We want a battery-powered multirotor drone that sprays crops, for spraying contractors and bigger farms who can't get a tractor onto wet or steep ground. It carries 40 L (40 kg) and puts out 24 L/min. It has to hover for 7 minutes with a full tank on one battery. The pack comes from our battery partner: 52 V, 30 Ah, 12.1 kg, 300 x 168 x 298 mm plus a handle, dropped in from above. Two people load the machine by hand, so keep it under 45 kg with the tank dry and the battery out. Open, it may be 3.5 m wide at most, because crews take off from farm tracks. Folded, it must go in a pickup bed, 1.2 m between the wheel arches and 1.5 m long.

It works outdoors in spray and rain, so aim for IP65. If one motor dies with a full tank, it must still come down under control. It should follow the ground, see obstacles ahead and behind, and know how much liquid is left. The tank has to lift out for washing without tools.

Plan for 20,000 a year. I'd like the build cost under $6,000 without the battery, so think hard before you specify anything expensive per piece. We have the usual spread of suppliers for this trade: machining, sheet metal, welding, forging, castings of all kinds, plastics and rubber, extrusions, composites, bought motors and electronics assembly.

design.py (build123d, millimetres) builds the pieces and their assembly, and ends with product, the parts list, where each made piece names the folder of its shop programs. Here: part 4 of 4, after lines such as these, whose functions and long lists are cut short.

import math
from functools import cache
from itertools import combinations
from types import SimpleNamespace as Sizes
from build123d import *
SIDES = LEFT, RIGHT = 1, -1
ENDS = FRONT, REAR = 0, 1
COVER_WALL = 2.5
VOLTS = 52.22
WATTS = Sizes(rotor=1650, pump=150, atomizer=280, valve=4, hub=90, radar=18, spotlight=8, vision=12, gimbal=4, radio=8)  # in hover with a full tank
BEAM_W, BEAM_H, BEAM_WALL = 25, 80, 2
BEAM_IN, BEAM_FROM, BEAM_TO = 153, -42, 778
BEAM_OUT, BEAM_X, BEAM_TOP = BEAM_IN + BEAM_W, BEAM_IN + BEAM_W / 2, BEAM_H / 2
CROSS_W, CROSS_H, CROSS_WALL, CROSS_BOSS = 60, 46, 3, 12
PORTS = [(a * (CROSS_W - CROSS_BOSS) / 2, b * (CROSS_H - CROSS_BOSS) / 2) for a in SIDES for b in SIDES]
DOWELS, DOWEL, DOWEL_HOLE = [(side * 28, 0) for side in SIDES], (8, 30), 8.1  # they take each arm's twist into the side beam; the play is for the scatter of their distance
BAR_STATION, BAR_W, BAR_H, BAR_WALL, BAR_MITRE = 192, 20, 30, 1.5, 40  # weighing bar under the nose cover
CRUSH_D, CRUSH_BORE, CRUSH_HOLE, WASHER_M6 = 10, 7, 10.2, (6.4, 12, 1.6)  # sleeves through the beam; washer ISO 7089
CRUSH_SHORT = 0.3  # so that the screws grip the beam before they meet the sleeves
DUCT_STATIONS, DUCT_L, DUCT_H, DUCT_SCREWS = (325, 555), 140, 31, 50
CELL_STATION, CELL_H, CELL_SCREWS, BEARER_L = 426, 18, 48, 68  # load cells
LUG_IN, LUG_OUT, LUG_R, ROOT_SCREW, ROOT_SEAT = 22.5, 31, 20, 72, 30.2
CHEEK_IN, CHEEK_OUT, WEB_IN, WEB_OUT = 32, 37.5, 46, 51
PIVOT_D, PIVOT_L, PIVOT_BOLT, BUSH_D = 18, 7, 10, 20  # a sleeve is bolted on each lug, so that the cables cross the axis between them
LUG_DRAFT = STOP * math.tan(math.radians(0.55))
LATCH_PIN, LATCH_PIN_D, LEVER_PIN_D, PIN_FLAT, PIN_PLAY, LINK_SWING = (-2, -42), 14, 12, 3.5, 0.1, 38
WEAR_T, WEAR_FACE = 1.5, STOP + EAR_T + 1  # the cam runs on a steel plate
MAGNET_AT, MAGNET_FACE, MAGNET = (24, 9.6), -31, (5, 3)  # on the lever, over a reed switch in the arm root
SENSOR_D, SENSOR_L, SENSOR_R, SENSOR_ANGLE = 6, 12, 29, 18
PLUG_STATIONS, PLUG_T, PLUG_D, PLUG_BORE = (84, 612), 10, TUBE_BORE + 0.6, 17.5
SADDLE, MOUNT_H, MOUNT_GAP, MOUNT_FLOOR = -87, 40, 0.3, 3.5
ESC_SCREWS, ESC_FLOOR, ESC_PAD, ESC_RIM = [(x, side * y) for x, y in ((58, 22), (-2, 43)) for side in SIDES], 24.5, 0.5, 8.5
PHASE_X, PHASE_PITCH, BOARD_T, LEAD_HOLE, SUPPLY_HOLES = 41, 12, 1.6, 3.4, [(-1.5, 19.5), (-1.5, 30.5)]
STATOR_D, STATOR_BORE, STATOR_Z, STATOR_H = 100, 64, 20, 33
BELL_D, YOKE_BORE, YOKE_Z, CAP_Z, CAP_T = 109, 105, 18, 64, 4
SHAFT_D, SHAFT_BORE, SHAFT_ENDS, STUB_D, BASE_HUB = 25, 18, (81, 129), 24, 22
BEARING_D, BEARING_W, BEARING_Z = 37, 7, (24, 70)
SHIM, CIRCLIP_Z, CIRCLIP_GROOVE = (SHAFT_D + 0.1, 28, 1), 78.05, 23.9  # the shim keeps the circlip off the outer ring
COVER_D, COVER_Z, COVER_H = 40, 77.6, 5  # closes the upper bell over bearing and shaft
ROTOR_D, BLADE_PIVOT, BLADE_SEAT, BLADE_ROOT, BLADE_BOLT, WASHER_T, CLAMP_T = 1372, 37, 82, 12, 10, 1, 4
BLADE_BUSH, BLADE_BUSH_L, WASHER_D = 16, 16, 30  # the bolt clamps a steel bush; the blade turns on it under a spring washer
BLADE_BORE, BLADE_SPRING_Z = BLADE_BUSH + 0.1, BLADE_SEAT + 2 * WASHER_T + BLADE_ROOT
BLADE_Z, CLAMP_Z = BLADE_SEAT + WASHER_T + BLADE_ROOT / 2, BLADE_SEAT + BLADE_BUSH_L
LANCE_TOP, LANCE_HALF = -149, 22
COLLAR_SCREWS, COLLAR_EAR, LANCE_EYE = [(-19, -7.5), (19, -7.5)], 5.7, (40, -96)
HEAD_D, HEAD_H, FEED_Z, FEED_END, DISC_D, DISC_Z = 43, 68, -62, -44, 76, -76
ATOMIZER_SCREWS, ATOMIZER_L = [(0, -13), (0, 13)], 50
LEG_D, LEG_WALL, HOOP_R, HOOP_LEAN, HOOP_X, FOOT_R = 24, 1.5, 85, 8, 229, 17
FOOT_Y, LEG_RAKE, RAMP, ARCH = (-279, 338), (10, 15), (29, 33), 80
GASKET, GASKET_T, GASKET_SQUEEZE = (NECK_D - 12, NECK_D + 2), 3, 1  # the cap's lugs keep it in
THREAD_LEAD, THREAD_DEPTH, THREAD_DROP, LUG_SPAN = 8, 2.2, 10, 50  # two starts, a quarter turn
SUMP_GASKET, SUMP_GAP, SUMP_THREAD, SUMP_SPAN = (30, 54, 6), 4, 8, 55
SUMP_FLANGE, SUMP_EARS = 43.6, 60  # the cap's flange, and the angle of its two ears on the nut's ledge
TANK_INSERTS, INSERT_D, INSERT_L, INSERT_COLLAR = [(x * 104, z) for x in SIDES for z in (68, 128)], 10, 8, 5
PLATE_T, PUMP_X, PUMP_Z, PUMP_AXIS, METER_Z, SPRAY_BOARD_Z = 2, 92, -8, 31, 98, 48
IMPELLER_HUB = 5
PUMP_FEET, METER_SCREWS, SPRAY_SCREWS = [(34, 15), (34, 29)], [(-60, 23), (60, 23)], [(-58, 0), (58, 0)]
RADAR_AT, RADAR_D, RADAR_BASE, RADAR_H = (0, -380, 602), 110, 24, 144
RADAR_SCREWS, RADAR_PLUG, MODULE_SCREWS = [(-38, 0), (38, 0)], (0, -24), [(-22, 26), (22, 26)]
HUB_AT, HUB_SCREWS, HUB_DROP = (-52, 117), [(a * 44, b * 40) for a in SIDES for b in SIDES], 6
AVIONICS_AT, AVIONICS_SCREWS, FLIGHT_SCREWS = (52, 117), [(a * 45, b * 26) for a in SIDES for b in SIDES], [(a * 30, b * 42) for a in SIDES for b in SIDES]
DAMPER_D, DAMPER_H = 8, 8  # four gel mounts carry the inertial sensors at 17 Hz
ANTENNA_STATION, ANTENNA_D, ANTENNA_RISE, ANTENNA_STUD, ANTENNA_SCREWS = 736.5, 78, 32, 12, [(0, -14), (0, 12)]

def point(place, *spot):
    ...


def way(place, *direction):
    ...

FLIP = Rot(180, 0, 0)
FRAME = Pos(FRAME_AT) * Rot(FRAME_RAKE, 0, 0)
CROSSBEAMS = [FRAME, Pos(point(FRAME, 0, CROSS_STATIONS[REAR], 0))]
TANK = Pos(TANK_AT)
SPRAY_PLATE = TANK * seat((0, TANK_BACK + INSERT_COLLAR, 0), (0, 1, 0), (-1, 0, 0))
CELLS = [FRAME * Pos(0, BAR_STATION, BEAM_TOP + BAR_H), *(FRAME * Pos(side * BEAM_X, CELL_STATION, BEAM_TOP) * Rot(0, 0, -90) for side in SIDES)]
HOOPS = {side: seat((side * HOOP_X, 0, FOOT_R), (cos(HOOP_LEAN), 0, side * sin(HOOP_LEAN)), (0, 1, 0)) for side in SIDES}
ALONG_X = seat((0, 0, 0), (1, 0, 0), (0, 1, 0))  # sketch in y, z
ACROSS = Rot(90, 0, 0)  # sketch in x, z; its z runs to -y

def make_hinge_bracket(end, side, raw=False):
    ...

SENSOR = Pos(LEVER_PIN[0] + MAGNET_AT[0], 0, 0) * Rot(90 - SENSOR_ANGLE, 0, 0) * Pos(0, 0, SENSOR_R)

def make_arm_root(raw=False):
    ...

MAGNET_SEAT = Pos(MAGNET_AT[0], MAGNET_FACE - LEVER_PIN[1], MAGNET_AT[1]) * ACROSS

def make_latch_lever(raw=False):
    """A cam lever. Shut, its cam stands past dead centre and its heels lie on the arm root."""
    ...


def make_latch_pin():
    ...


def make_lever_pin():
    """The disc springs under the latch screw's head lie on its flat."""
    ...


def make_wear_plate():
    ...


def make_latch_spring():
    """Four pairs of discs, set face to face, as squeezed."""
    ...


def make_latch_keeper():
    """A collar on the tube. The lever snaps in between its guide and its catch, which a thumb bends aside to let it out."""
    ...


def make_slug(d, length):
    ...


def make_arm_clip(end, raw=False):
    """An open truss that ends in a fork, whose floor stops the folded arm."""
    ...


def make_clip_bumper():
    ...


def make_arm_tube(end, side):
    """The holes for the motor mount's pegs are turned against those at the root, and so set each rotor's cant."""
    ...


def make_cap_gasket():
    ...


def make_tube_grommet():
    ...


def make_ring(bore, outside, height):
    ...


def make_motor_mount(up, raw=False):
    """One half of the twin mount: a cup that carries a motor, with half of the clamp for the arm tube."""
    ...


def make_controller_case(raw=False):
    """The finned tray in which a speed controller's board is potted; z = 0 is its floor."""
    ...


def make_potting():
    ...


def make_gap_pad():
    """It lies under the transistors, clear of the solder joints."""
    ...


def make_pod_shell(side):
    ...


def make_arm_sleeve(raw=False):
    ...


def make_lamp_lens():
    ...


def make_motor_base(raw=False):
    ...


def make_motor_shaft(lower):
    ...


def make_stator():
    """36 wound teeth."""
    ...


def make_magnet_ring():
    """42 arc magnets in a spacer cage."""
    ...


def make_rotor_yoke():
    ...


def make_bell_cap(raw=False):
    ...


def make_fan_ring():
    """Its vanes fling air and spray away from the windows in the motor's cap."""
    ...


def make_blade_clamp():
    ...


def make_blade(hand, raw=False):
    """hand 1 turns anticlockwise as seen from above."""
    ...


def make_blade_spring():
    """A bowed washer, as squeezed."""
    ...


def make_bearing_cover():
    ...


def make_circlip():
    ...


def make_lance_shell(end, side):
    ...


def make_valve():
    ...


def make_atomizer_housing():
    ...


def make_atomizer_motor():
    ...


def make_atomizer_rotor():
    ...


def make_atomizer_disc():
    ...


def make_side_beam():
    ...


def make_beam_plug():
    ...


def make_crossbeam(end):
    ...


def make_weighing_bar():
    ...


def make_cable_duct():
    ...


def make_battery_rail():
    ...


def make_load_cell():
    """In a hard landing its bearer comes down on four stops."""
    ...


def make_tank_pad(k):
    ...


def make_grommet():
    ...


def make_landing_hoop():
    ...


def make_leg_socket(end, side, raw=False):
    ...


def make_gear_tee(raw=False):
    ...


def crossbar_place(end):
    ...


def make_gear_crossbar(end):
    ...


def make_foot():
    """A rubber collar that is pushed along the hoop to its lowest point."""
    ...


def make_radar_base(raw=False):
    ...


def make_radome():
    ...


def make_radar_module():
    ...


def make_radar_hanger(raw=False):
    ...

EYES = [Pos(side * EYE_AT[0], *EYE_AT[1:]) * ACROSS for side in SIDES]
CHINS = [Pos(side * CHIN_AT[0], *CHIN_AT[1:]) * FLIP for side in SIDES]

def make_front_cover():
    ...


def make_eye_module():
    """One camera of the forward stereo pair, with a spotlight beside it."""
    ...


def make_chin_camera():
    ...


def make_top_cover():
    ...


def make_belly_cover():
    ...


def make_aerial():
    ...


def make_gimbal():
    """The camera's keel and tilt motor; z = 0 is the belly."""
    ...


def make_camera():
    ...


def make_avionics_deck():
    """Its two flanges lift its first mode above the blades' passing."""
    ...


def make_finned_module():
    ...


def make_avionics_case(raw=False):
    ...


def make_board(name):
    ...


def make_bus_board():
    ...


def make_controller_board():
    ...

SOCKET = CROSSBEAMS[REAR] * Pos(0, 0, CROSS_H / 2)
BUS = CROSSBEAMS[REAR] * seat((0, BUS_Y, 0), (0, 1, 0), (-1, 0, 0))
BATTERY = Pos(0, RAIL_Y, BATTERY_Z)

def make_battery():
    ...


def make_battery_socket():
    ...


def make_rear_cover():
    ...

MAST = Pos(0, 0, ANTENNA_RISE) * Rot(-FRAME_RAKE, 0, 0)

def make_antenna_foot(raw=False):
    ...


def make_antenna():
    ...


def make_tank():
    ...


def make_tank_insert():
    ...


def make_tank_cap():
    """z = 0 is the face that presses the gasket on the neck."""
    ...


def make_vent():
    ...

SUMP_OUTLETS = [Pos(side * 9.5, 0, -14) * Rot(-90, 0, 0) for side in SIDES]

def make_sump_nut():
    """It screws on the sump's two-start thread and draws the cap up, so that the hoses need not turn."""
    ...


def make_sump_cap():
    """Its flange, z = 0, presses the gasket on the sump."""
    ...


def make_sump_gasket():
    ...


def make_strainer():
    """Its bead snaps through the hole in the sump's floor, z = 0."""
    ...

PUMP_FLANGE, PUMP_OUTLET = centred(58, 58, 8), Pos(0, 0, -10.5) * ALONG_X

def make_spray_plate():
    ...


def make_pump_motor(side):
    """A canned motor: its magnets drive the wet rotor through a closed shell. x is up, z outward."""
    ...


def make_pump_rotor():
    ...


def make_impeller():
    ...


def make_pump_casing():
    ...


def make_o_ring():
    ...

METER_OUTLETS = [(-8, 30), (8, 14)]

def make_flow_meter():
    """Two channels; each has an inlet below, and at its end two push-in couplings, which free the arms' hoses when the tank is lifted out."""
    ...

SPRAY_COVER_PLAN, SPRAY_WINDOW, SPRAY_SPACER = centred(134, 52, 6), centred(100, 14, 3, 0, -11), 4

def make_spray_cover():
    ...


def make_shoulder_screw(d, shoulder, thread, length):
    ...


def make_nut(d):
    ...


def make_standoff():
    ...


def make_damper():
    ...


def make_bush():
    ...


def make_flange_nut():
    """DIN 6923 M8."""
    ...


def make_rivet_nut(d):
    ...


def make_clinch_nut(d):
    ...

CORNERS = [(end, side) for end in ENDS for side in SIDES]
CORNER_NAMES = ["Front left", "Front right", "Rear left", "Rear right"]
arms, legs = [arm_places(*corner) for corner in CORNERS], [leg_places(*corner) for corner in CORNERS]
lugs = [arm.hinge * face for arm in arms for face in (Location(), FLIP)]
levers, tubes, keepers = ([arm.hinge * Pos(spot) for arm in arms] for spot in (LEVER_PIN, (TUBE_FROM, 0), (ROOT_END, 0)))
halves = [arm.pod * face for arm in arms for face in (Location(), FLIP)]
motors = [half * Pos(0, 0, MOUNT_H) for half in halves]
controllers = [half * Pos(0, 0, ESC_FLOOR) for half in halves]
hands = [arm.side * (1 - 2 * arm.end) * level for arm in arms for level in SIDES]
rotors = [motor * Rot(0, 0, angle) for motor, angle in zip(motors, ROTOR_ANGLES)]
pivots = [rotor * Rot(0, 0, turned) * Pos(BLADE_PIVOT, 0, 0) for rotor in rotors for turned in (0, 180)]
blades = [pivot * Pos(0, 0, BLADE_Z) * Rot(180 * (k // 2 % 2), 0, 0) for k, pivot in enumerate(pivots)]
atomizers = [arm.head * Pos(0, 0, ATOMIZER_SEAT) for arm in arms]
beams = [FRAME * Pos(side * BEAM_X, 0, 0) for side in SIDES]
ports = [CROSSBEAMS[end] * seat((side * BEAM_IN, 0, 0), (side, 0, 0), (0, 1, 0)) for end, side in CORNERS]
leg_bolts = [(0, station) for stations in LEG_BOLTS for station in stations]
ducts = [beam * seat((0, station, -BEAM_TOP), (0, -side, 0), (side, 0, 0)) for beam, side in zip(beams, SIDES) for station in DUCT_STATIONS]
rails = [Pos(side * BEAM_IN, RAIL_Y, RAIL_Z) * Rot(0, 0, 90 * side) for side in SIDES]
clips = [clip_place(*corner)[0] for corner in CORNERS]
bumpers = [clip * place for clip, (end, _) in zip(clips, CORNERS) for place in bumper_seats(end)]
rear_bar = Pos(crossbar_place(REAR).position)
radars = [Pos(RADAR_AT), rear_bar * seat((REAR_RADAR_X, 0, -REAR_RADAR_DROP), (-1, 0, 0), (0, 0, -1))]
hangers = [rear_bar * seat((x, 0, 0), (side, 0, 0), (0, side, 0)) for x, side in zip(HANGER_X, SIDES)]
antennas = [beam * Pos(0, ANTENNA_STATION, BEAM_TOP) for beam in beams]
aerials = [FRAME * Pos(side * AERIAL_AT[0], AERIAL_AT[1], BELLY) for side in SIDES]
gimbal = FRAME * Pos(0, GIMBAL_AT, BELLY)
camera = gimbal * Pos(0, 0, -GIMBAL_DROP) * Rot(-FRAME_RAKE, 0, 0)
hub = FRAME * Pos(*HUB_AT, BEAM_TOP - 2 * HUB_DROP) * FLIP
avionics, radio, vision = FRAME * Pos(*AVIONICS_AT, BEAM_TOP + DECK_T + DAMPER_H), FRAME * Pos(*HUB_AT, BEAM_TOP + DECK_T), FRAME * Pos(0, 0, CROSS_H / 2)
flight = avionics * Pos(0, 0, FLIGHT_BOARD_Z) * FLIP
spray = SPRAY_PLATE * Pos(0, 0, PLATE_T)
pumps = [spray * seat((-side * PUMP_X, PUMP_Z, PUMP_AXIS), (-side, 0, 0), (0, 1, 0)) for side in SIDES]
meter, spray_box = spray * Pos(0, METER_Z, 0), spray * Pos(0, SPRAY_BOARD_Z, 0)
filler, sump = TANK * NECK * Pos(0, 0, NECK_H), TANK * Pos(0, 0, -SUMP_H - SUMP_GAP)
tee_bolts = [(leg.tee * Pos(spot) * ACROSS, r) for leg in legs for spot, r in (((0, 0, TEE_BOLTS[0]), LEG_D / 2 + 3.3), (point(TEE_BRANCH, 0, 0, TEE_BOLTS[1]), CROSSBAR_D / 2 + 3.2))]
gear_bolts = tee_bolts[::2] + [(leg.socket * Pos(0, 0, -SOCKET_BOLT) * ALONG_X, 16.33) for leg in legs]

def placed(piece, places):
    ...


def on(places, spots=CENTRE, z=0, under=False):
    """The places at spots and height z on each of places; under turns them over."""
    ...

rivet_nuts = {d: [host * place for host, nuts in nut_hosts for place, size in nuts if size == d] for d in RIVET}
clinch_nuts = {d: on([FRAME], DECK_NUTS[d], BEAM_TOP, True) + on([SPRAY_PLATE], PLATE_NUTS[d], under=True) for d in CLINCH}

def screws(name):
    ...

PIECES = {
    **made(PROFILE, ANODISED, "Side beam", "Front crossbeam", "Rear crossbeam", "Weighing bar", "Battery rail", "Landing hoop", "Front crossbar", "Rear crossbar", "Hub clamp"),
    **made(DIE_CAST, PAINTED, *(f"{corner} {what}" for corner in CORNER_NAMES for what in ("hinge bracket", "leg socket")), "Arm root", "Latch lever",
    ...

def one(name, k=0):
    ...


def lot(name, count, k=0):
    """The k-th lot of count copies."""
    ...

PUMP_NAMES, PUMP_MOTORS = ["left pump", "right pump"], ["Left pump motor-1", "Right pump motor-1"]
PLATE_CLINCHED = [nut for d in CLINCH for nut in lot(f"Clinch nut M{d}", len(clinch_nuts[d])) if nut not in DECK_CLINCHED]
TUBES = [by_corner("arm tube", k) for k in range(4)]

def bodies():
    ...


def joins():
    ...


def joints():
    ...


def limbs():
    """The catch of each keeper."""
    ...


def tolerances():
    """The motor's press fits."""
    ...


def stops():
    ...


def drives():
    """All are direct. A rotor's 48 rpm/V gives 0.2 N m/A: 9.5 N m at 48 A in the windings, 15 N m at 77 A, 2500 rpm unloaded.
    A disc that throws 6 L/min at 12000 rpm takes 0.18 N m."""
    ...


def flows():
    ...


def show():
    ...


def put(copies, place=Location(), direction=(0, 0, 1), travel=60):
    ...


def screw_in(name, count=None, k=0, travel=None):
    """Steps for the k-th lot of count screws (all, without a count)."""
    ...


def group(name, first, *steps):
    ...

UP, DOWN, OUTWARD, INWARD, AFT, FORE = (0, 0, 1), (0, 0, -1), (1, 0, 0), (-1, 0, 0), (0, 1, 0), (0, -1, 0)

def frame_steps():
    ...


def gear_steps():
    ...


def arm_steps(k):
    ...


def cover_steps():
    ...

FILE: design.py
def tank_steps():
    steps = [group(f"pump {k + 1}", PUMP_MOTORS[k], *(put(one(name, k), pump, DOWN, 30) for name in ("Impeller", "Impeller nut", "Pump O-ring", "Pump casing")), *screw_in("Pump screw", 4, k)) for k, pump in enumerate(pumps)]
    for k, pump in enumerate(steps):
        pump["steps"][0]["put"].append(one("Pump rotor", k))
    return steps + [
        group("sprayer", "Spray plate-1", put(PLATE_CLINCHED, spray, DOWN, 10), put("@pump 1", spray), put("@pump 2", spray), *screw_in("Pump foot screw"), put("Flow meter-1", spray), *screw_in("Flow meter screw"),
              put(lot("Spacer", 2), spray), put("Spray board-1", spray), put("Spray cover-1", spray), *screw_in("Spray cover screw")),
        group("cap", "Tank cap-1", put("Tank vent-1", filler), put("Cap gasket-1", filler, DOWN)),
        group("tank", "Tank-1", put(lot("Tank insert", 4), spray), {"put": ["@cap"], "path": [way(filler, 0, 0, z) for z in (THREAD_LEAD / 4, 40)], "lead": THREAD_LEAD, "at": filler.position},
              put("@sprayer", spray), *screw_in("Spray plate screw")),
        put("@tank", travel=520), put("Strainer-1", sump, DOWN),
        group("sump cap", "Sump nut-1", put("Sump cap-1", sump, DOWN, 10) | {"turn": {"at": sump.position, "axis": DOWN, "angle": SUMP_EARS}}, put("Sump gasket-1", sump)),
        {"put": ["@sump cap"], "path": [(0, 0, -THREAD_LEAD / 6), (0, 0, -40)], "lead": THREAD_LEAD, "at": sump.position}]


def order():
    closing = [put("Rear cover-1", BUS), *screw_in("Rear cover screw"), put("Battery-1", travel=330)]
    return frame_steps() + gear_steps() + [step for k in range(4) for step in arm_steps(k)] + cover_steps() + tank_steps() + closing


# Wiring but for the hoses
#
# 52 V, 280 A   (640 A for seconds) battery (BMS, fuse and power switch, which cuts all drives) > socket > bus board
#               > 8 x XT90, AWG10 silicone, 33 A (38 A with an atomizer) > speed controller > three AWG10 leads > rotor motor (sensorless)
#               > each lower controller's J3, fuse 8 A > atomizer motor, with its speed signal
# 52 V, 8 A     bus board F2 > sprayer feed > spray board > fuses 5 A > two pump motors, with speed and tacho lines
# 52 V, 4 A     bus board F1 > trunk > hub board
# 12 V, 7 A     hub board > a fuse of 1 to 3 A each > flight board, radio, front radar, spotlights, gimbal, vision module > four cameras; trunk > rear radar, satellite antennas
# 12 V, 1 A     each speed controller's second converter > its J3 > arm lamp (upper) or lance valve (lower); spray board > flow meter
# 3.3 V         hub board > three load cells; each upper controller > the reed sensor of its arm's latch
# CAN           three buses at 500 kbit/s, each ended on the flight board and on the bus board, with stubs of 1.1 m at most:
#               upper rotors; lower rotors; battery, radars, vision module, gimbal, radio, antennas and spray board

CAN_PAIR = [("CANH", "yellow", 0.05), ("CANL", "green", 0.05)]
ROTOR_BUSES = ("UPPER_", "LOWER_")
TAPE_STATIONS = (325, 510)


def socket(board, number, k=0, **words):
    return {"board": one(board, k), "ref": f"J{number}", **words}


def sealed(board, number, **words):
    """A JST JWPF socket: 3 A a pin, wires to AWG22."""
    return socket(board, number, amps=3, mm2=0.34, keyed="numbered sleeve", **words)


def lead(copy, place, spot, out, by="lead", **words):
    return {"on": copy, "by": by, "at": point(place, *spot), "out": way(place, *out), **words}


def hold(place, spot, along, **words):
    return {"at": point(place, *spot), "along": way(place, *along), **words}


def via(place, *spots):
    return [point(place, *spot) for spot in spots]


def supplied(watts):
    return [("+12V", "red", round(watts / 12, 1)), ("GND", "black", round(watts / 12, 1))]


def loom(name, after, start, end, run, cores, size="AWG24", holds=None, cover="twisted"):
    """A lead that is wired pin to pin."""
    wires = [[net, f"a.{pin}", f"b.{pin}", f"{size} {colour}", amps] for pin, (net, colour, amps) in enumerate(cores, 1)]
    return {"name": name, "after": after, "ends": {"a": start, "b": end}, "holds": holds or {}, "runs": [covered(cover, "a", *run, "b")], "wires": wires}


def screened_pair(start, end, first, last, bus, onward=""):
    """A CAN pair and its screen, on three pins from first at one end and from last at the other."""
    cores = [(bus + net + (f">{onward}{net}" if onward != bus else ""), colour, amps) for net, colour, amps in CAN_PAIR] + [("GND", "screen", 0)]
    return {"kind": "2x0.14 screened twisted pair, flex", "d": 3, "from": start, "to": end, "cores": [[net, str(first + n), str(last + n), *rest] for n, (net, *rest) in enumerate(cores)]}


def line(name, after, start, end, run, kind, d):
    """A hose or a coaxial lead. Each hose's fitting is an ear clamp round its spigot"""
    return {"name": name, "after": after, "ends": {"a": start, "b": end}, "runs": [["a", *run, "b"]], "cables": [{"kind": kind, "d": d, "from": "a", "to": "b"}]}

def duct_tie(side, end):
    return hold(FRAME, (side * (BEAM_X - 2 - end), DUCT_STATIONS[end], -60 - 2 * end), AFT, tie=one("Cable duct", end + 2 * (side == RIGHT)))


def beam_tape(k, *spot):
    return hold(beams[k], spot, AFT, by="tape", on=one("Side beam", k))


def covered(cover, *run):
    return {"via": list(run), "cover": cover}


def arm_harness(k):
    """Power, CAN, the latch sensor's lead and the spray hose, from the frame through the hinge and the tube."""
    arm, s, rear = arms[k], arms[k].side, arms[k].end == REAR
    beam, outlet = CROSSBEAMS[arm.end], METER_OUTLETS[not rear]
    ends = {"can": sealed("Bus board", 10 + k) if rear else sealed("Hub board", 2 + k), "valve": lead(one("Solenoid valve", k), arm.valve, (0, 0, 25), UP, "fitting"),
            "meter": lead("Flow meter-1", meter, (-s * 104, *outlet), (-s, 0, 0), "fitting", after="@tank"),
            "latch": lead(one("Latch sensor", k), arm.hinge * SENSOR, (0, 0, -SENSOR_L), (1, 0, -0.5))}
    holds = {"pod": hold(arm.pod, (-52, 0, 0), OUTWARD), "beam": hold(beam, (s * (BEAM_IN + 1), 0, 0), OUTWARD, by=one("Grommet", k)), "frame": hold(beam, (s * 134, 0, 0), OUTWARD),
             **{name: hold(arm.tube, (PLUG_STATIONS[j] + PLUG_T / 2, 0, 0), OUTWARD, by=one("Tube grommet", 2 * k + j)) for j, name in enumerate(("root", "tip"))}}
    runs = [["pod", 31, "tip"], covered("braid", "tip", 532, "root"), ["pod", 225 + 65 * rear, *via(arm.pod, (-9, 0, -9), (0, 0, -45), (0, 0, -160)), "valve"], ["beam", 20, "frame"], ["root", 34, "latch"]]
    wires = [["LATCH", "upper.6", "latch.1", "AWG28 white", 0], ["GND", "upper.7", "latch.2", "AWG28 black", 0]]
    cables = [{"kind": "white PU hose", "d": 8, "from": "meter", "to": "valve"}]
    for j, (level, up) in enumerate((("upper", 1), ("lower", -1))):
        ends |= {level: socket("Controller board", 1, 2 * k + j, out=way(arm.pod, -0.45, 0, -up)), f"{level} plug": socket("Bus board", 2 + 2 * k + j, keyed="numbered sleeve")}
        runs.append(["pod", 69, *via(arm.pod, (-22, -up * 17, up * 2)), level])
        wires += [["VBAT", f"{level} plug.2", f"{level}.1", "AWG10 silicone red", 33 + 5 * j], ["GND", f"{level} plug.1", f"{level}.2", "AWG10 silicone black", 33 + 5 * j]]
        cables.append(screened_pair("can", level, 1 + 3 * j, 3, ROTOR_BUSES[j]))
    if rear:
        holds["hinge"] = hold(arm.bracket, (-62, 0, 0), OUTWARD)
        runs += [covered("braid", "root", 153, "hinge", 81, "beam"), ["frame", 90, "upper plug"], ["frame", 90, "lower plug"], covered("sleeve", "frame", 155, *via(beam, (s * 112, 32, 6), (s * 95, 58, 26), (s * 62, 76, 31)), "can"),
                 ["hinge", 405, (s * 205, 215, 590), (s * 195, 150, 510), (s * 178, 95, 390), "meter"]]
    else:
        holds |= {"duct": duct_tie(s, FRONT), "rear duct": duct_tie(s, REAR), "drop": hold(FRAME, (s * BEAM_X, 415, -58), AFT), "tail": hold(CROSSBEAMS[REAR], (s * 122, 8, -56), (-s * 0.7, 0.7, 0))}
        runs += [covered("braid", "root", 156, "beam"), covered("sleeve", "frame", (210, 125)[k], *via(FRAME, (s * 100, 15, 0), (HUB_AT[0] + s * 36, 55, -4)), "can"),
                 covered("braid", "frame", 370, *via(FRAME, (s * 98, 36, 0), (s * 118, 120, -36), (s * 158, 225, -57)), "duct", 92, "drop", 143, "rear duct", 175, *via(FRAME, (s * 162, 652, -62)), "tail"),
                 ["tail", 73, "upper plug"], ["tail", 70, "lower plug"], ["drop", 230, (s * 166, 40, 475), (s * 160, 60, 385), "meter"]]
    return {"name": f"{CORNER_NAMES[k]} arm", "after": f"@drive {2 * k + 2}", "ends": ends, "holds": holds, "runs": runs, "wires": wires, "cables": cables}


def pod_harnesses(k):
    arm, name, rear = arms[k], CORNER_NAMES[k], arms[k].end == REAR
    phases = [{"name": f"{name} {level} motor leads", "after": f"@controller {j + 1}", "runs": [covered("bonded", "motor", 33, "board")],
               "ends": {"motor": lead(one("Stator", j), motors[j], (PHASE_X, 0, STATOR_Z - 6), DOWN, "solder", row=way(motors[j], *FORE), pitch=PHASE_PITCH), "board": socket("Controller board", 2, j, out=way(motors[j], *UP), after=one("Controller board", j))},
               "wires": [[f"PHASE_{phase}", f"motor.{n}", f"board.{n}", "AWG10 silicone black", 48] for n, phase in enumerate("ABC", 1)]} for j, level in enumerate(("upper", "lower"), 2 * k)]
    over_tube = via(arm.tube, (545, -18, 24), (560, 0, 28.5)) * (arm.side == LEFT)
    lamp = loom(f"{name} lamp", f"@drive {2 * k + 2}", socket("Lamp board", 1, k, out=way(arm.lamp, *DOWN)), socket("Controller board", 3, 2 * k, out=way(arm.pod, *DOWN)),
                [240 + 10 * arm.side, *over_tube, *via(arm.tube, (575, 30, 22), (645, 35, 24)), *via(arm.pod, (-28, 53, 4), (-19, 44, 0), (-10, 30, 1))], [("+12V>+12V_OUT", "red", 0.1), ("SWITCHED", "black", 0.1)], "AWG26", cover="sleeve")
    fork, onward = (((48, 0, -80), (0.5, 0, -0.8)), [(66, 9, -116)]) if rear else (((22, 0, -34), OUTWARD), [(60, 0, -34)])
    lance = {"name": f"{name} lance", "after": f"@drive {2 * k + 2}", "holds": {"fork": hold(arm.lance, *fork)},
             "ends": {"board": socket("Controller board", 3, 2 * k + 1, out=way(arm.pod, *UP)), "valve": lead(one("Solenoid valve", k), arm.valve, (38, 0, 6), OUTWARD, "M5 2", exit=way(arm.valve, *UP)),
                      "motor": lead(one("Atomizer motor", k), atomizers[k], (-5, 0, ATOMIZER_L), UP, "Deutsch 3", fitted_in_place=True)},
             "runs": [covered("sleeve", "board", 220 + 55 * rear, *via(arm.pod, (3, -16, -4), (6, -4, -22), (6, -2, -60)), *via(arm.lance, (6, 0, -15), *[(14, 0, -45), (36, 0, -65)] * rear), "fork"),
                      ["fork", 75 + 5 * rear, *via(arm.lance, *onward), "motor"], ["fork", 41, "valve"]],
             "wires": [["+12V_OUT", "board.1", "valve.1", "AWG26 red", 0.35], ["SWITCHED", "board.2", "valve.2", "AWG26 blue", 0.35],
                       ["VAUX", "board.3", "motor.1", "AWG18 orange", 5.4], ["GND", "board.4", "motor.2", "AWG18 black", 5.4], ["PWM", "board.5", "motor.3", "AWG22 white", 0.01]]}
    feed = line(f"{name} atomizer hose", f"@head {k + 1}", lead(one("Solenoid valve", k), arm.valve, (0, 0, -25), DOWN, "fitting"),
                lead(one("Atomizer housing", k), arm.head, (FEED_END, 0, FEED_Z), INWARD, "fitting"), [77 + 19 * rear], "clear silicone hose", 8)
    return [*phases, lamp, lance, feed]


def nose_harnesses():
    def hub_lead(name, number, end, length, spots, cores, size="AWG24", onward=(), holds=None):
        return loom(name, "@deck", sealed("Hub board", number), end, [length, *via(FRAME, *spots), *onward], [(f"VPORT{number}" + ">+12V" * ("board" in end), *cores[0][1:]), *cores[1:]], size, holds)

    radio_port = lambda x: lead("Radio module-1", radio, (x, -28, 8), FORE, "SMA", keyed="numbered sleeve")
    vision_port = lambda x, y, out: lead("Vision module-1", vision, (x, y, 8), out, "SMA", keyed="numbered sleeve")
    cell = lambda k: lead(one("Load cell", k), CELLS[k], (16, 0, CELL_H / 2), OUTWARD)
    tape = lambda spot, along: {"tape": hold(FRAME, spot, along, by="tape", on="Front crossbeam-1")}
    bridge = [("+3V3", "red", 0.01), ("GND", "black", 0.01), ("CELL_P", "green", 0), ("CELL_N", "white", 0)]
    looms = [hub_lead("Flight link", 14, sealed("Flight board", 1), 100, [(12, 115, -4)], supplied(3) + CAN_PAIR + [("SCALE_CLK", "blue", 0), ("SCALE_DATA", "white", 0)], "AWG26 silicone"),
             loom("Rotor link", "@deck", sealed("Hub board", 15), sealed("Flight board", 2), [100, *via(FRAME, (12, 131, -4))],
                  [(bus + net, colour, amps) for bus in ROTOR_BUSES for net, colour, amps in CAN_PAIR], "AWG26 silicone"),
             hub_lead("Front radar lead", 6, lead("Radar module-1", radars[0], (*RADAR_PLUG, 5), DOWN), 180, [(-48, 62, 0), (-15, 43, 20), (0, 36, 70)], supplied(WATTS.radar) + CAN_PAIR),
             hub_lead("Vision lead", 7, lead("Vision module-1", vision, (14, 28, 8), AFT), 100, [(0, 66, 0)], supplied(WATTS.vision) + CAN_PAIR),
             hub_lead("Gimbal lead", 8, lead("Gimbal-1", gimbal, (-3, 80, 5), UP), 155, [(-20, 100, -35)], supplied(WATTS.gimbal) + CAN_PAIR),
             hub_lead("Radio lead", 9, lead("Radio module-1", radio, (-35, -17, 8), INWARD), 110, [(-104, 94, 4), (-120, 98, 36)], supplied(WATTS.radio) + CAN_PAIR),
             loom("Front load cell lead", "@deck", sealed("Hub board", 11), cell(0), [220, *via(FRAME, (-45, 175, 2), (34, 205, 30), (44, 206, 68))], bridge, "AWG26"),
             line("Video lead", "@deck", radio_port(0), lead("Gimbal-1", gimbal, (4, 80, 5), UP), [190, *via(FRAME, (-45, 46, 36), (4, 48, -30))], "coax", 1.8)]
    for k, s in enumerate(SIDES):
        side, x = ("Left", "Right")[k], HUB_AT[0]
        eye = lambda across: lead(one("Forward camera", k), FRAME * EYES[k], (s * across, 0, -20), DOWN)
        looms += [hub_lead(f"{side} spotlight lead", 4 + k, eye(8), (200, 100)[k], [(x + s * 24, 62, 4), (s * 96, 44, 18)], supplied(WATTS.spotlight),
                           onward=("tape", 122), holds=tape((s * 116, 16, CROSS_H / 2 + 1.6), FORE)),
                  line(f"{side} forward camera lead", "@deck", vision_port(s * 35, 19, (s, 0, 0)), eye(-8), [135, *via(FRAME, (s * 88, 10, 40))], "coax", 1.8),
                  line(f"{side} downward camera lead", "@deck", vision_port(s * 22, -28, FORE), lead(one("Downward camera", k), FRAME * CHINS[k], (0, 0, -18), DOWN),
                       [90, *via(FRAME, (s * 42, -56, 22)), "tape", 112], "coax", 1.8) | {"holds": tape((s * 80, -CROSS_W / 2 - 1.1, -10), (s * 0.5, 0, -0.9))},
                  loom(f"{side} load cell lead", "@deck", sealed("Hub board", 10 + 2 * k), cell(k + 1),
                       [(300, 170)[k], *via(FRAME, (x - 16 + s * 32, 168, 4), (s * 135, 200, 20), (s * 150, 218, 45)), "beam", 72, "cell", 85], bridge, "AWG26",
                       {"beam": beam_tape(k, 0, 260, BEAM_TOP + 2), "cell": beam_tape(k, 0, 330, BEAM_TOP + 2)}),
                  line(f"{side} aerial lead", "@deck", radio_port(s * 22), lead(one("Aerial", k), aerials[k], (0, 0, 10), UP, "SMA"), [(220, 170)[k], *via(FRAME, (x + s * 26, 46, 38), (s * 70, 46, -25))], "coax", 1.8)]
    return looms


def tail_harnesses():
    rear = CROSSBEAMS[REAR]
    feed = lambda first, others: [(first, "orange", 2), *[(others, "red", 2)] * 2, CAN_PAIR[0], *[("GND", "black", 2)] * 3, CAN_PAIR[1]]
    tapes = lambda k: {name: beam_tape(k, -8.5 * SIDES[k], station, -BEAM_TOP - 3.5) for name, station in zip(("duct", "rear duct"), TAPE_STATIONS)}
    leg_tie = lambda drop: hold(legs[2].socket, (-LEG_D / 2 - 3.5, 0, -drop), DOWN, tie="Landing hoop-1")
    looms = [loom("Trunk", "@deck", sealed("Hub board", 1), sealed("Bus board", 10), [325, *via(FRAME, (10, 168, -12), (120, 192, -30), (152, 235, -46)), "duct", 187, "rear duct", 330, *via(rear, (158, -30, -74), (95, 30, -79), (62, 72, -78))],
                  feed("VPORT1>+12V", "VHUB"), "AWG22", tapes(0)),
             {"name": "Rotor trunk", "after": "@deck", "ends": {"a": sealed("Hub board", 13), "b": sealed("Bus board", 17)}, "holds": tapes(1),
              "runs": [["a", 275, *via(FRAME, (-65, 162, -18), (-125, 185, -28), (-153, 235, -45)), "duct", 187, "rear duct", 370, *via(rear, (-158, -30, -66), (-100, 30, -74), (-62, 68, -66), (-20, 74, -62)), "b"]],
              "cables": [screened_pair("a", "b", 1 + 3 * j, 1 + 3 * j, bus, bus) for j, bus in enumerate(ROTOR_BUSES)]},
             loom("Sprayer feed", "@tank", sealed("Bus board", 11), sealed("Spray board", 1),
                  [310, *via(rear, (-62, 72, -78), (-95, 30, -79), (-158, -30, -74)), "duct", 435, *via(FRAME, (-158, 478, -54)), (-158, 75, 450), (-152, 110, 374), (-90, 118, 325), (-25, 112, 285)],
                  feed("VSPRAY", "VSPRAY"), "AWG22", {"duct": beam_tape(1, 8.5, TAPE_STATIONS[REAR] + 20, -BEAM_TOP - 3.5)}),
             loom("Rear radar lead", "@landing gear", sealed("Bus board", 16), lead("Radar module-2", radars[1], (*RADAR_PLUG, 5), DOWN),
                  [260, *via(rear, (20, 70, -64), (72, 62, -82), (92, 24, -90)), "thigh", 132, "knee", 220, *via(rear_bar, (158, 6, 34), (140, 22, 0), (126, 24, -60))],
                  supplied(WATTS.radar) + CAN_PAIR, holds={"thigh": leg_tie(130), "knee": leg_tie(260)}),
             loom("Flow meter lead", "Spray cover-1", sealed("Spray board", 4), lead("Flow meter-1", meter, (-13, -16, 36), FORE), [60], supplied(1) + [("FLOW1", "blue", 0), ("FLOW2", "white", 0)], "AWG26")]
    for k, s in enumerate(SIDES):
        side, casing = ("Left", "Right")[k], one("Pump casing", k)
        looms += [loom(f"{side} antenna lead", one("Satellite antenna", k), sealed("Bus board", 14 + k, fitted_in_place=True), lead(one("Satellite antenna", k), antennas[k] * MAST, (0, 0, -ANTENNA_STUD), DOWN),
                       [175, *via(rear, (s * 58, 64, 44), (s * 90, 28, 44), (s * 125, 24, 34), (s * 148, 36, 50))], supplied(1) + CAN_PAIR),
                  loom(f"{side} pump lead", "Spray cover-1", sealed("Spray board", 2 + k), lead(PUMP_MOTORS[k], pumps[k], (27, 0, 30), OUTWARD), [120, *via(spray, (-s * 80, 46, 50))],
                       [*[(f"VPUMP{k + 1}", "red", 1.5)] * 2, (f"PWM{k + 1}", "white", 0), *[("GND", "black", 1.5)] * 2, (f"TACHO{k + 1}", "blue", 0)], "AWG22"),
                  line(f"{side} suction hose", "@sump cap", lead("Sump cap-1", sump * SUMP_OUTLETS[k], (0, 1, 42), UP, "fitting"), lead(casing, pumps[k], (-1, 0, -34), DOWN, "fitting"), [135], "black silicone hose", 15),
                  line(f"{side} delivery hose", "Flow meter-1", lead(casing, pumps[k] * PUMP_OUTLET, (0, 0, 46), UP, "fitting"),
                       lead("Flow meter-1", meter, (-s * (PUMP_X + PUMP_OUTLET.position.Z), -28, PUMP_AXIS), FORE, "fitting"), [32], "black textile-reinforced EPDM hose", 13)]
    return looms


def harnesses():
    return [harness for k in range(4) for harness in (arm_harness(k), *pod_harnesses(k))] + nose_harnesses() + tail_harnesses()


if __name__ == "__main__":
    assembly = Compound(children=[
        *placed(make_side_beam(), beams),  # Side beam
        CROSSBEAMS[FRONT] * make_crossbeam(FRONT),  # Front crossbeam-1
        CROSSBEAMS[REAR] * make_crossbeam(REAR),  # Rear crossbeam-1
        *placed(make_beam_plug(), [beam * Pos(0, y, 0) * Rot(turned, 0, 0) for beam in beams for y, turned in ((BEAM_FROM, 90), (BEAM_TO, -90))]),  # Beam plug
        *placed(make_grommet(), ports + on(ports, z=BEAM_W, under=True)),  # Grommet
        *placed(make_ring(CRUSH_BORE, CRUSH_D, BEAM_W - CRUSH_SHORT), on(ports, PORTS)),  # Short crush sleeve
        *placed(make_slug(*DOWEL), on(ports, DOWELS, 0.2)),  # Bracket dowel
        *placed(make_ring(CRUSH_BORE, CRUSH_D, BEAM_H - BEAM_WALL - CRUSH_SHORT), on(beams, leg_bolts, BEAM_WALL - BEAM_TOP)),  # Long crush sleeve
        *placed(make_ring(*WASHER_M6), on(beams, leg_bolts, BEAM_TOP)),  # Leg washer
        arms[0].bracket * make_hinge_bracket(FRONT, LEFT),  # Front left hinge bracket-1
        arms[1].bracket * make_hinge_bracket(FRONT, RIGHT),  # Front right hinge bracket-1
        arms[2].bracket * make_hinge_bracket(REAR, LEFT),  # Rear left hinge bracket-1
        arms[3].bracket * make_hinge_bracket(REAR, RIGHT),  # Rear right hinge bracket-1
        FRAME * Pos(0, BAR_STATION, BEAM_TOP) * make_weighing_bar(),  # Weighing bar-1
        *placed(make_rivet_nut(3), rivet_nuts[3]),  # Rivet nut M3
        *placed(make_rivet_nut(4), rivet_nuts[4]),  # Rivet nut M4
        *placed(make_clinch_nut(3), clinch_nuts[3]),  # Clinch nut M3
        *placed(make_clinch_nut(4), clinch_nuts[4]),  # Clinch nut M4
        *placed(make_load_cell(), CELLS),  # Load cell
        CELLS[0] * Pos(0, 0, CELL_H) * make_tank_pad(0),  # Front tank pad-1
        *placed(make_tank_pad(1), on(CELLS[1:], z=CELL_H)),  # Side tank pad
        *placed(make_arm_clip(FRONT), clips[:2]),  # Front arm clip
        *placed(make_arm_clip(REAR), clips[2:]),  # Rear arm clip
        *placed(make_clip_bumper(), bumpers),  # Clip bumper
        *placed(make_cable_duct(), ducts),  # Cable duct
        *placed(make_battery_rail(), rails),  # Battery rail
        *placed(make_landing_hoop(), HOOPS.values()),  # Landing hoop
        legs[0].socket * make_leg_socket(FRONT, LEFT),  # Front left leg socket-1
        legs[1].socket * make_leg_socket(FRONT, RIGHT),  # Front right leg socket-1
        legs[2].socket * make_leg_socket(REAR, LEFT),  # Rear left leg socket-1
        legs[3].socket * make_leg_socket(REAR, RIGHT),  # Rear right leg socket-1
        *placed(make_gear_tee(), [leg.tee for leg in legs]),  # Crossbar tee
        crossbar_place(FRONT) * make_gear_crossbar(FRONT),  # Front crossbar-1
        crossbar_place(REAR) * make_gear_crossbar(REAR),  # Rear crossbar-1
        *placed(make_foot(), [HOOPS[side] * Pos(FOOT_Y[end], 0, 0) * ALONG_X for end, side in CORNERS]),  # Foot
        *placed(make_radar_base(), radars),  # Radar base
        *placed(make_radar_module(), on(radars, z=11)),  # Radar module
        *placed(make_radome(), on(radars, z=RADAR_BASE)),  # Radome
        *placed(make_radar_hanger(), hangers),  # Radar hanger
        FRAME * make_front_cover(),  # Front cover-1
        FRAME * make_top_cover(),  # Top cover-1
        FRAME * make_belly_cover(),  # Belly cover-1
        *placed(make_eye_module(), [FRAME * eye for eye in EYES]),  # Forward camera
        *placed(make_chin_camera(), [FRAME * chin for chin in CHINS]),  # Downward camera
        *placed(make_aerial(), aerials),  # Aerial
        *placed(make_nut(6), on(aerials, z=COVER_WALL)),  # Aerial nut
        gimbal * make_gimbal(),  # Gimbal-1
        camera * make_camera(),  # Tilting camera-1
        FRAME * Pos(0, 0, BEAM_TOP) * make_avionics_deck(),  # Avionics deck-1
        avionics * make_avionics_case(),  # Avionics case-1
        radio * make_finned_module(),  # Radio module-1
        vision * make_finned_module(),  # Vision module-1
        *placed(make_damper(), on([avionics], AVIONICS_SCREWS, -DAMPER_H)),  # Avionics damper
        flight * make_board("Flight board"),  # Flight board-1
        hub * make_board("Hub board"),  # Hub board-1
        *placed(make_standoff(), on([hub], HUB_SCREWS, under=True)),  # Standoff
        BATTERY * make_battery(),  # Battery-1
        SOCKET * make_battery_socket(),  # Battery socket-1
        BUS * make_bus_board(),  # Bus board-1
        BUS * make_rear_cover(),  # Rear cover-1
        *placed(make_antenna_foot(), antennas),  # Antenna foot
        *placed(make_antenna(), [foot * MAST for foot in antennas]),  # Satellite antenna
        TANK * make_tank(),  # Tank-1
        filler * Pos(0, 0, -GASKET_SQUEEZE) * make_cap_gasket(),  # Cap gasket-1
        filler * Pos(0, 0, GASKET_T - GASKET_SQUEEZE) * make_tank_cap(),  # Tank cap-1
        filler * Pos(0, 0, GASKET_T - GASKET_SQUEEZE) * make_vent(),  # Tank vent-1
        sump * Pos(0, 0, SUMP_GAP) * make_strainer(),  # Strainer-1
        sump * Pos(0, 0, (SUMP_GAP - SUMP_GASKET[2]) / 2) * make_sump_gasket(),  # Sump gasket-1
        sump * make_sump_cap(),  # Sump cap-1
        sump * make_sump_nut(),  # Sump nut-1
        *placed(make_tank_insert(), on([SPRAY_PLATE], TANK_INSERTS, -INSERT_COLLAR)),  # Tank insert
        SPRAY_PLATE * make_spray_plate(),  # Spray plate-1
        pumps[0] * make_pump_motor(LEFT),  # Left pump motor-1
        pumps[1] * make_pump_motor(RIGHT),  # Right pump motor-1
        *placed(make_pump_rotor(), pumps),  # Pump rotor
        *placed(make_impeller(), on(pumps, z=-1)),  # Impeller
        *placed(make_nut(4), on(pumps, z=-1 - IMPELLER_HUB, under=True)),  # Impeller nut
        *placed(make_o_ring(), on(pumps, z=0.575)),  # Pump O-ring
        *placed(make_pump_casing(), pumps),  # Pump casing
        meter * make_flow_meter(),  # Flow meter-1
        *placed(make_ring(3.2, 6, SPRAY_SPACER), on([spray_box], SPRAY_SCREWS)),  # Spacer
        spray_box * Pos(0, 0, SPRAY_SPACER) * make_board("Spray board"),  # Spray board-1
        spray_box * make_spray_cover(),  # Spray cover-1
        *placed(make_arm_root(), [arm.hinge for arm in arms]),  # Arm root
        *placed(make_bush(), on(lugs, z=CHEEK_IN)),  # Pivot bush
        *placed(make_ring(PIVOT_BOLT, PIVOT_D, PIVOT_L), on(lugs, z=LUG_OUT)),  # Pivot sleeve
        *placed(make_shoulder_screw(PIVOT_BOLT, 12, 8, 13), on(lugs, z=LUG_OUT + PIVOT_L)),  # Pivot bolt
        *placed(make_flange_nut(), on(lugs, z=LUG_IN + LUG_DRAFT - 0.06, under=True)),  # Pivot nut
        *placed(make_latch_pin(), on([arm.hinge for arm in arms], [LATCH_PIN])),  # Latch pin
        *screws("Latch screw"),  # Latch screw
        *placed(make_latch_spring(), on([lever * ALONG_X for lever in levers], z=PIN_FLAT)),  # Latch spring
        *placed(make_lever_pin(), levers),  # Lever pin
        *placed(make_latch_lever(), levers),  # Latch lever
        *placed(make_slug(*MAGNET), [lever * MAGNET_SEAT for lever in levers]),  # Latch magnet
        *placed(make_slug(SENSOR_D, SENSOR_L), [arm.hinge * SENSOR * FLIP for arm in arms]),  # Latch sensor
        *placed(make_wear_plate(), on([arm.hinge * ALONG_X for arm in arms], z=WEAR_FACE - WEAR_T)),  # Wear plate
        *placed(make_latch_keeper(), keepers),  # Latch keeper
        tubes[0] * make_arm_tube(FRONT, LEFT),  # Front left arm tube-1
        tubes[1] * make_arm_tube(FRONT, RIGHT),  # Front right arm tube-1
        tubes[2] * make_arm_tube(REAR, LEFT),  # Rear left arm tube-1
        tubes[3] * make_arm_tube(REAR, RIGHT),  # Rear right arm tube-1
        *placed(make_tube_grommet(), [arm.tube * Pos(x, 0, 0) * ALONG_X for arm in arms for x in PLUG_STATIONS]),  # Tube grommet
        *placed(make_arm_sleeve(), [arm.sleeve for arm in arms]),  # Arm sleeve
        *placed(make_lamp_lens(), [arm.lamp for arm in arms[:2]]),  # Red lamp lens
        *placed(make_lamp_lens(), [arm.lamp for arm in arms[2:]]),  # Green lamp lens
        *placed(make_board("Lamp board"), on([arm.lamp for arm in arms], z=4 - BOARD_T)),  # Lamp board
        *placed(make_motor_mount(1), halves[::2]),  # Upper motor mount
        *placed(make_motor_mount(-1), halves[1::2]),  # Lower motor mount
        *placed(make_controller_case(), controllers),  # Controller case
        *placed(make_gap_pad(), controllers),  # Thermal pad
        *placed(make_controller_board(), on(controllers, z=-ESC_PAD, under=True)),  # Controller board
        *placed(make_potting(), controllers),  # Controller potting
        *placed(make_pod_shell(LEFT), [arm.pod for arm in arms]),  # Left pod shell
        *placed(make_pod_shell(RIGHT), [arm.pod for arm in arms]),  # Right pod shell
        *placed(make_motor_base(), motors),  # Motor base
        *placed(make_motor_shaft(False), motors[::2]),  # Upper motor shaft
        *placed(make_motor_shaft(True), [arm.lance * Pos(0, 0, -LANCE_TOP - MOUNT_H) * FLIP for arm in arms]),  # Lower motor shaft
        *placed(make_stator(), motors),  # Stator
        *placed(make_ring(SHAFT_D, 28.8, BEARING_W), [motor * Pos(0, 0, z) for motor in motors for z in BEARING_Z]),  # Bearing inner ring
        *placed(make_ring(29.2, BEARING_D, BEARING_W), [motor * Pos(0, 0, z) for motor in motors for z in BEARING_Z]),  # Bearing outer ring
        *placed(make_ring(*SHIM), on(motors, z=BEARING_Z[1] + BEARING_W)),  # Bearing shim
        *placed(make_circlip(), on(motors, z=CIRCLIP_Z)),  # Circlip
        *placed(make_bearing_cover(), on(rotors[::2], z=COVER_Z)),  # Bearing cover
        *placed(make_magnet_ring(), rotors),  # Magnet ring
        *placed(make_rotor_yoke(), on(rotors, z=YOKE_Z)),  # Rotor yoke

        *placed(make_bell_cap(), rotors),  # Bell cap
        *placed(make_fan_ring(), on(rotors, z=CAP_Z + CAP_T)),  # Fan ring
        *placed(make_blade(1), [blade for k, blade in enumerate(blades) if hands[k // 2] > 0]),  # Propeller blade CCW
        *placed(make_blade(-1), [blade for k, blade in enumerate(blades) if hands[k // 2] < 0]),  # Propeller blade CW
        *placed(make_ring(BLADE_BUSH + 0.2, WASHER_D, WASHER_T), [pivot * Pos(0, 0, z) for pivot in pivots for z in (BLADE_SEAT, BLADE_SPRING_Z - WASHER_T)]),  # Friction washer
        *placed(make_ring(BLADE_BOLT, BLADE_BUSH, BLADE_BUSH_L), on(pivots, z=BLADE_SEAT)),  # Blade bush
        *placed(make_blade_spring(), on(pivots, z=BLADE_SPRING_Z)),  # Blade spring
        *placed(make_blade_clamp(), on(rotors, z=CLAMP_Z)),  # Hub clamp
        *placed(make_shoulder_screw(BLADE_BOLT, 25, 8, 13), on(pivots, z=CLAMP_Z + CLAMP_T)),  # Blade bolt
        *placed(make_lance_shell(FRONT, LEFT), [arm.lance for arm in arms[:2]]),  # Front lance left shell
        *placed(make_lance_shell(FRONT, RIGHT), [arm.lance for arm in arms[:2]]),  # Front lance right shell
        *placed(make_lance_shell(REAR, LEFT), [arm.lance for arm in arms[2:]]),  # Rear lance left shell
        *placed(make_lance_shell(REAR, RIGHT), [arm.lance for arm in arms[2:]]),  # Rear lance right shell
        *placed(make_valve(), [arm.valve for arm in arms]),  # Solenoid valve
        *placed(make_atomizer_housing(), [arm.head for arm in arms]),  # Atomizer housing
        *placed(make_atomizer_motor(), atomizers),  # Atomizer motor
        *placed(make_atomizer_rotor(), atomizers),  # Atomizer rotor
        *placed(make_atomizer_disc(), on([arm.head for arm in arms], z=DISC_Z)),  # Atomizer disc
        *placed(make_nut(4), on([arm.head for arm in arms], z=DISC_Z - 4, under=True)),  # Disc nut
        *placed(make_nut(4), [place * Pos(0, 0, -r) * FLIP for place, r in gear_bolts + tee_bolts[1::2]]),  # Leg nut
        *screws("Bracket screw"),  # Bracket screw
        *screws("Leg socket screw"),  # Leg socket screw
        *screws("Leg bolt"),  # Leg bolt
        *screws("Crossbar bolt"),  # Crossbar bolt
        *screws("Weighing bar screw"),  # Weighing bar screw
        *screws("Load cell screw"),  # Load cell screw
        *screws("Clip screw"),  # Clip screw
        *screws("Rail screw"),  # Rail screw
        *screws("Duct screw"),  # Duct screw
        *screws("Battery socket screw"),  # Battery socket screw
        *screws("Rear cover screw"),  # Rear cover screw
        *screws("Antenna screw"),  # Antenna screw
        *screws("Front cover screw"),  # Front cover screw
        *screws("Top cover screw"),  # Top cover screw
        *screws("Belly screw"),  # Belly screw
        *screws("Gimbal screw"),  # Gimbal screw
        *screws("Hub screw"),  # Hub screw
        *screws("Flight board screw"),  # Flight board screw
        *screws("Avionics screw"),  # Avionics screw
        *screws("Deck screw"),  # Deck screw
        *screws("Radio screw"),  # Radio screw
        *screws("Vision screw"),  # Vision screw
        *screws("Radar module screw"),  # Radar module screw
        *screws("Radar screw"),  # Radar screw
        *screws("Radome screw"),  # Radome screw
        *screws("Hanger screw"),  # Hanger screw
        *screws("Root screw"),  # Root screw
        *screws("Mount screw"),  # Mount screw
        *screws("Sleeve screw"),  # Sleeve screw
        *screws("Motor screw"),  # Motor screw
        *screws("Controller screw"),  # Controller screw
        *screws("Fan ring screw"),  # Fan ring screw
        *screws("Pod screw"),  # Pod screw
        *screws("Lance screw"),  # Lance screw
        *screws("Collar screw"),  # Collar screw
        *placed(make_nut(3), on([arm.lance * ACROSS for arm in arms], COLLAR_SCREWS, COLLAR_EAR)),  # Collar nut
        *screws("Atomizer screw"),  # Atomizer screw
        *screws("Spray plate screw"),  # Spray plate screw
        *screws("Pump screw"),  # Pump screw
        *screws("Pump foot screw"),  # Pump foot screw
        *screws("Flow meter screw"),  # Flow meter screw
        *screws("Spray cover screw"),  # Spray cover screw
    ])

    product = {
        "name": "Agricultural spraying drone, coaxial eight-rotor multirotor, 40 L",
        "yearly": 20000,
        "pieces": PIECES,
        "bodies": bodies(),
        "joins": joins(),
        "joints": joints(),
        "stops": stops(),
        "limbs": limbs(),
        "bends": [[one("Clip bumper", k), TUBES[k // 2]] for k in range(8)],
        "tolerances": tolerances(),
        "drives": drives(),
        "tools": [{"on": "Tank-1", "at": point(TANK, 0, -20, 290), "payload_kg": 40}],
        "carries": [{"on": ["Tank-1"], "newtons": 392}],
        "balances": True,
        "harnesses": harnesses(),
        "order": order(),
        "show": show(),
        "spec": {"grams": 52000, "volts": VOLTS, "watts": 13400, "run_hours": 0.117, "ip": 65, "use": "outdoor, wet", "flows": flows()},
    }
